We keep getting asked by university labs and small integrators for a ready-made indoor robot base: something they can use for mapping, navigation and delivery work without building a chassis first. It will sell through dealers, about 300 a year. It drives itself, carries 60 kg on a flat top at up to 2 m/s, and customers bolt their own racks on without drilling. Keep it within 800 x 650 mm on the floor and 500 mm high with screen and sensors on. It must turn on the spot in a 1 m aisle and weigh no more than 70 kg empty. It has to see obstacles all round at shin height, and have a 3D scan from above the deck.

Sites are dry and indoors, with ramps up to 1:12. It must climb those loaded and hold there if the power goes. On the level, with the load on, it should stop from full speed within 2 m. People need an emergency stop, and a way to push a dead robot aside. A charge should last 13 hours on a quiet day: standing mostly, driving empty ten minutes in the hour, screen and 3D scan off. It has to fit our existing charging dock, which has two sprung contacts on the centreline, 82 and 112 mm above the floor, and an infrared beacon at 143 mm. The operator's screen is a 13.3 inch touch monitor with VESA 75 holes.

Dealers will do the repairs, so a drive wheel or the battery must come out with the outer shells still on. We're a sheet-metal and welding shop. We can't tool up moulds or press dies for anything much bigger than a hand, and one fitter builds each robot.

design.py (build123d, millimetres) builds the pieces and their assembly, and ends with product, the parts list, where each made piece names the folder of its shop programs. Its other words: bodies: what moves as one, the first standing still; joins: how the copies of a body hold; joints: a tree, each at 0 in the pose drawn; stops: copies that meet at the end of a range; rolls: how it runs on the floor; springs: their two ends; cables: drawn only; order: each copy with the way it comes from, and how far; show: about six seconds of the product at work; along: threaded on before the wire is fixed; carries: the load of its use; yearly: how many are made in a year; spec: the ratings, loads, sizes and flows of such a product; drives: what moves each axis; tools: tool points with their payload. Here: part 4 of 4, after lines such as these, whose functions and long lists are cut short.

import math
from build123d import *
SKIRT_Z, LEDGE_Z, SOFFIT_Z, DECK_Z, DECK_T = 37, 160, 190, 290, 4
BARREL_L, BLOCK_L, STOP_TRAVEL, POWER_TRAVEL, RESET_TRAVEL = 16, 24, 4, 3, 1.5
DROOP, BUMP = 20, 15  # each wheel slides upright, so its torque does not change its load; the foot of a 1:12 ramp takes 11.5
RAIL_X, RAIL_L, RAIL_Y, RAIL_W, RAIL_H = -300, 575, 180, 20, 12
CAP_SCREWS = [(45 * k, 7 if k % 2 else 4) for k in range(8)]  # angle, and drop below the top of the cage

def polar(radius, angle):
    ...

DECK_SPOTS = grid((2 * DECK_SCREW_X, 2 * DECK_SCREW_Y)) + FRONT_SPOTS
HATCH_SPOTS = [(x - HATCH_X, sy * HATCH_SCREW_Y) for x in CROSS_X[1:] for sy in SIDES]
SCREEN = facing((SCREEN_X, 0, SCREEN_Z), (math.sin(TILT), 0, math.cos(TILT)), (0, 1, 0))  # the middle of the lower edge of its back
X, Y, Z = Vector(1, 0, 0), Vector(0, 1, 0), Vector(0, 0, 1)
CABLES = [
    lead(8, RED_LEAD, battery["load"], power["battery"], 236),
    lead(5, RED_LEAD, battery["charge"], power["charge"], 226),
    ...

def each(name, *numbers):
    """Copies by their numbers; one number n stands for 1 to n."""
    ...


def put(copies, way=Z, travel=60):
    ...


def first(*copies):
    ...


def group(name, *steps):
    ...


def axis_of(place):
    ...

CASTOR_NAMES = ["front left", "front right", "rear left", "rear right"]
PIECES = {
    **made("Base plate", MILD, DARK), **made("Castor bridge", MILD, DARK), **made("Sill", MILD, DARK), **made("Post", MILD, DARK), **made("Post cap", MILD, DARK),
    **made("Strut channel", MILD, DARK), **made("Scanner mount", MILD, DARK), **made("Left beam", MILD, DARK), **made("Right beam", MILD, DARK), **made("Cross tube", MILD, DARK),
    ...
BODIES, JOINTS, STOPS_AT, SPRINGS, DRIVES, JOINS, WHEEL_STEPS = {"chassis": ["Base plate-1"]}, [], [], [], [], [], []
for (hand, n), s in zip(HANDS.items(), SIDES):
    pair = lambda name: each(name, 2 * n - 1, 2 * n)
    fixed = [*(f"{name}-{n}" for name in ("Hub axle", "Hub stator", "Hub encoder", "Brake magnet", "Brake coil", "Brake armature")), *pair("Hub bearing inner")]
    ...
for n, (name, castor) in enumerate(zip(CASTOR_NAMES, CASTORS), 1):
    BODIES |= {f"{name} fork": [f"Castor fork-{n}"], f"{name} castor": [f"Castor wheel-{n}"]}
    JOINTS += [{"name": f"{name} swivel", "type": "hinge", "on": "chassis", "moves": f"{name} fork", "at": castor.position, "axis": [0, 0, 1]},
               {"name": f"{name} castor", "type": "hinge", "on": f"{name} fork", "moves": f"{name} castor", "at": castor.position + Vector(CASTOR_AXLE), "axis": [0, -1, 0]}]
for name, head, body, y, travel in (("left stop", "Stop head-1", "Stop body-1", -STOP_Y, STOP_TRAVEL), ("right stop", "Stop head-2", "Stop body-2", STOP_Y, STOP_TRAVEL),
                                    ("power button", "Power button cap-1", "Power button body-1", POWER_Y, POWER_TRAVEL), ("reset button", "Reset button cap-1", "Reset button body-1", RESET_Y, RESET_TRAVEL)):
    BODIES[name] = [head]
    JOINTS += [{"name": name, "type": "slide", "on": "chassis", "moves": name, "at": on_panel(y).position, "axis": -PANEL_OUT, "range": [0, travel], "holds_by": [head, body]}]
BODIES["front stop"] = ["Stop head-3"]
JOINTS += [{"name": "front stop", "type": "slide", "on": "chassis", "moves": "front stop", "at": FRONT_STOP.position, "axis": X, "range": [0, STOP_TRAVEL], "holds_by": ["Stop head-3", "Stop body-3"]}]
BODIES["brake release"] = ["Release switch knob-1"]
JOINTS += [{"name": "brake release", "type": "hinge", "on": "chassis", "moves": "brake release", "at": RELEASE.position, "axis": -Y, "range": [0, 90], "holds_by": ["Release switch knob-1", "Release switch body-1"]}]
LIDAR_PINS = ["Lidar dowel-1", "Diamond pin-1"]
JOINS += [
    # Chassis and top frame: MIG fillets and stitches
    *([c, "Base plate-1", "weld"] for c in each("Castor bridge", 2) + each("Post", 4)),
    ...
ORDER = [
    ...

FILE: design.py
    put(each("Payload rail", 2), Z, 20), put(each("Rail screw", 8), Z, 30),
    group("stand", first("Stand ring-1"), put("Stand cage-1", Z, 20)), put("@stand", Z, 20), put(each("Stand screw", 4), Z, 20),
    group("lidar", first("Stand cap-1"), put(LIDAR_PINS, Z, 10), put(["Lidar base-1", "Lidar socket-1", "Lidar window-1", "Lidar top-1"], Z, 20), put(each("Lidar screw", 4), -Z, 25)), put("@lidar", Z, 30),
    *(put(f"Cap screw-{n}", (*polar(1, angle), 0), 15) for n, (angle, _) in enumerate(CAP_SCREWS, 1)),
    put("Screen foot-1", Z, 20), put(each("Foot screw", 2), Z, 20),
    group("screen", first("Screen bracket-1"), put(["Screen-1", "Screen glass-1"], axis_of(SCREEN), 20), put(each("Screen screw", 4), -axis_of(SCREEN), 15)),
    put("@screen", X, 40), put(each("Bracket screw", 2), X, 20),
    # Battery and hatch go in last, and so come out with all else in place. The battery's two leads plug in under the hatch.
    group("strap", first("Battery strap-1"), put(each("Strap nut", 4), Z, 15), put("Battery pad-3", -Z, 160)),
    group("battery", first("Battery cradle-1"), put(each("Battery pad", 2), Z, 40), put("Battery-1", Z, 40), put("@strap", Z, 160), put(each("Strap screw", 4), -Z, 20)),
    put("@battery", -Z, 180), put(each("Cradle screw", 4), -Z, 20),
    {"put": ["Hatch-1"], "path": [[0, 0, 6], [-130, 0, 0], [0, 0, 150]]}, put(each("Deck screw", len(DECK_SPOTS) + 1, len(DECK_SPOTS + HATCH_SPOTS)), Z, 20),
]

PAYLOAD_KG = 60

product = {
    "name": "Indoor differential service robot base",
    "yearly": 300,
    "pieces": PIECES,
    "bodies": BODIES,
    "joins": JOINS,
    "joints": JOINTS,
    "stops": STOPS_AT,
    "springs": SPRINGS,
    "drives": DRIVES,
    "rolls": {"along": [-1, 0, 0], "wheels": [["left wheel", "Tyre-1"], ["right wheel", "Tyre-2"], *([f"{name} castor", f"Castor wheel-{n}"] for n, name in enumerate(CASTOR_NAMES, 1))]},
    "tools": [{"on": "Deck-1", "at": [0, 0, DECK_Z + RAIL_H], "payload_kg": PAYLOAD_KG}],
    "carries": [{"on": each("Payload rail", 2), "newtons": round(9.81 * PAYLOAD_KG)}],
    "cables": CABLES,
    "order": ORDER,
    "show": [
        {"move": {"roll": 600}, "seconds": 2},
        {"move": {"left suspension": BUMP - 2}, "seconds": 0.5}, {"move": {"left suspension": 0, "right suspension": BUMP - 2}, "seconds": 0.5}, {"move": {"right suspension": 0}, "seconds": 0.5},
        {"move": {f"{name} swivel": 180 for name in CASTOR_NAMES}, "seconds": 1},
        {"move": {"roll": 0}, "seconds": 2},
        {"move": {"left stop": STOP_TRAVEL}, "seconds": 0.5}, {"move": {"brake release": 90}, "seconds": 0.5}, {"move": {"brake release": 0}, "seconds": 0.5}],
    "spec": {"size": [706, 576, 433], "grams": 63500, "volts": 24, "run_hours": 13, "mates": [["Screen bracket-1", "VESA 75"]]},
}
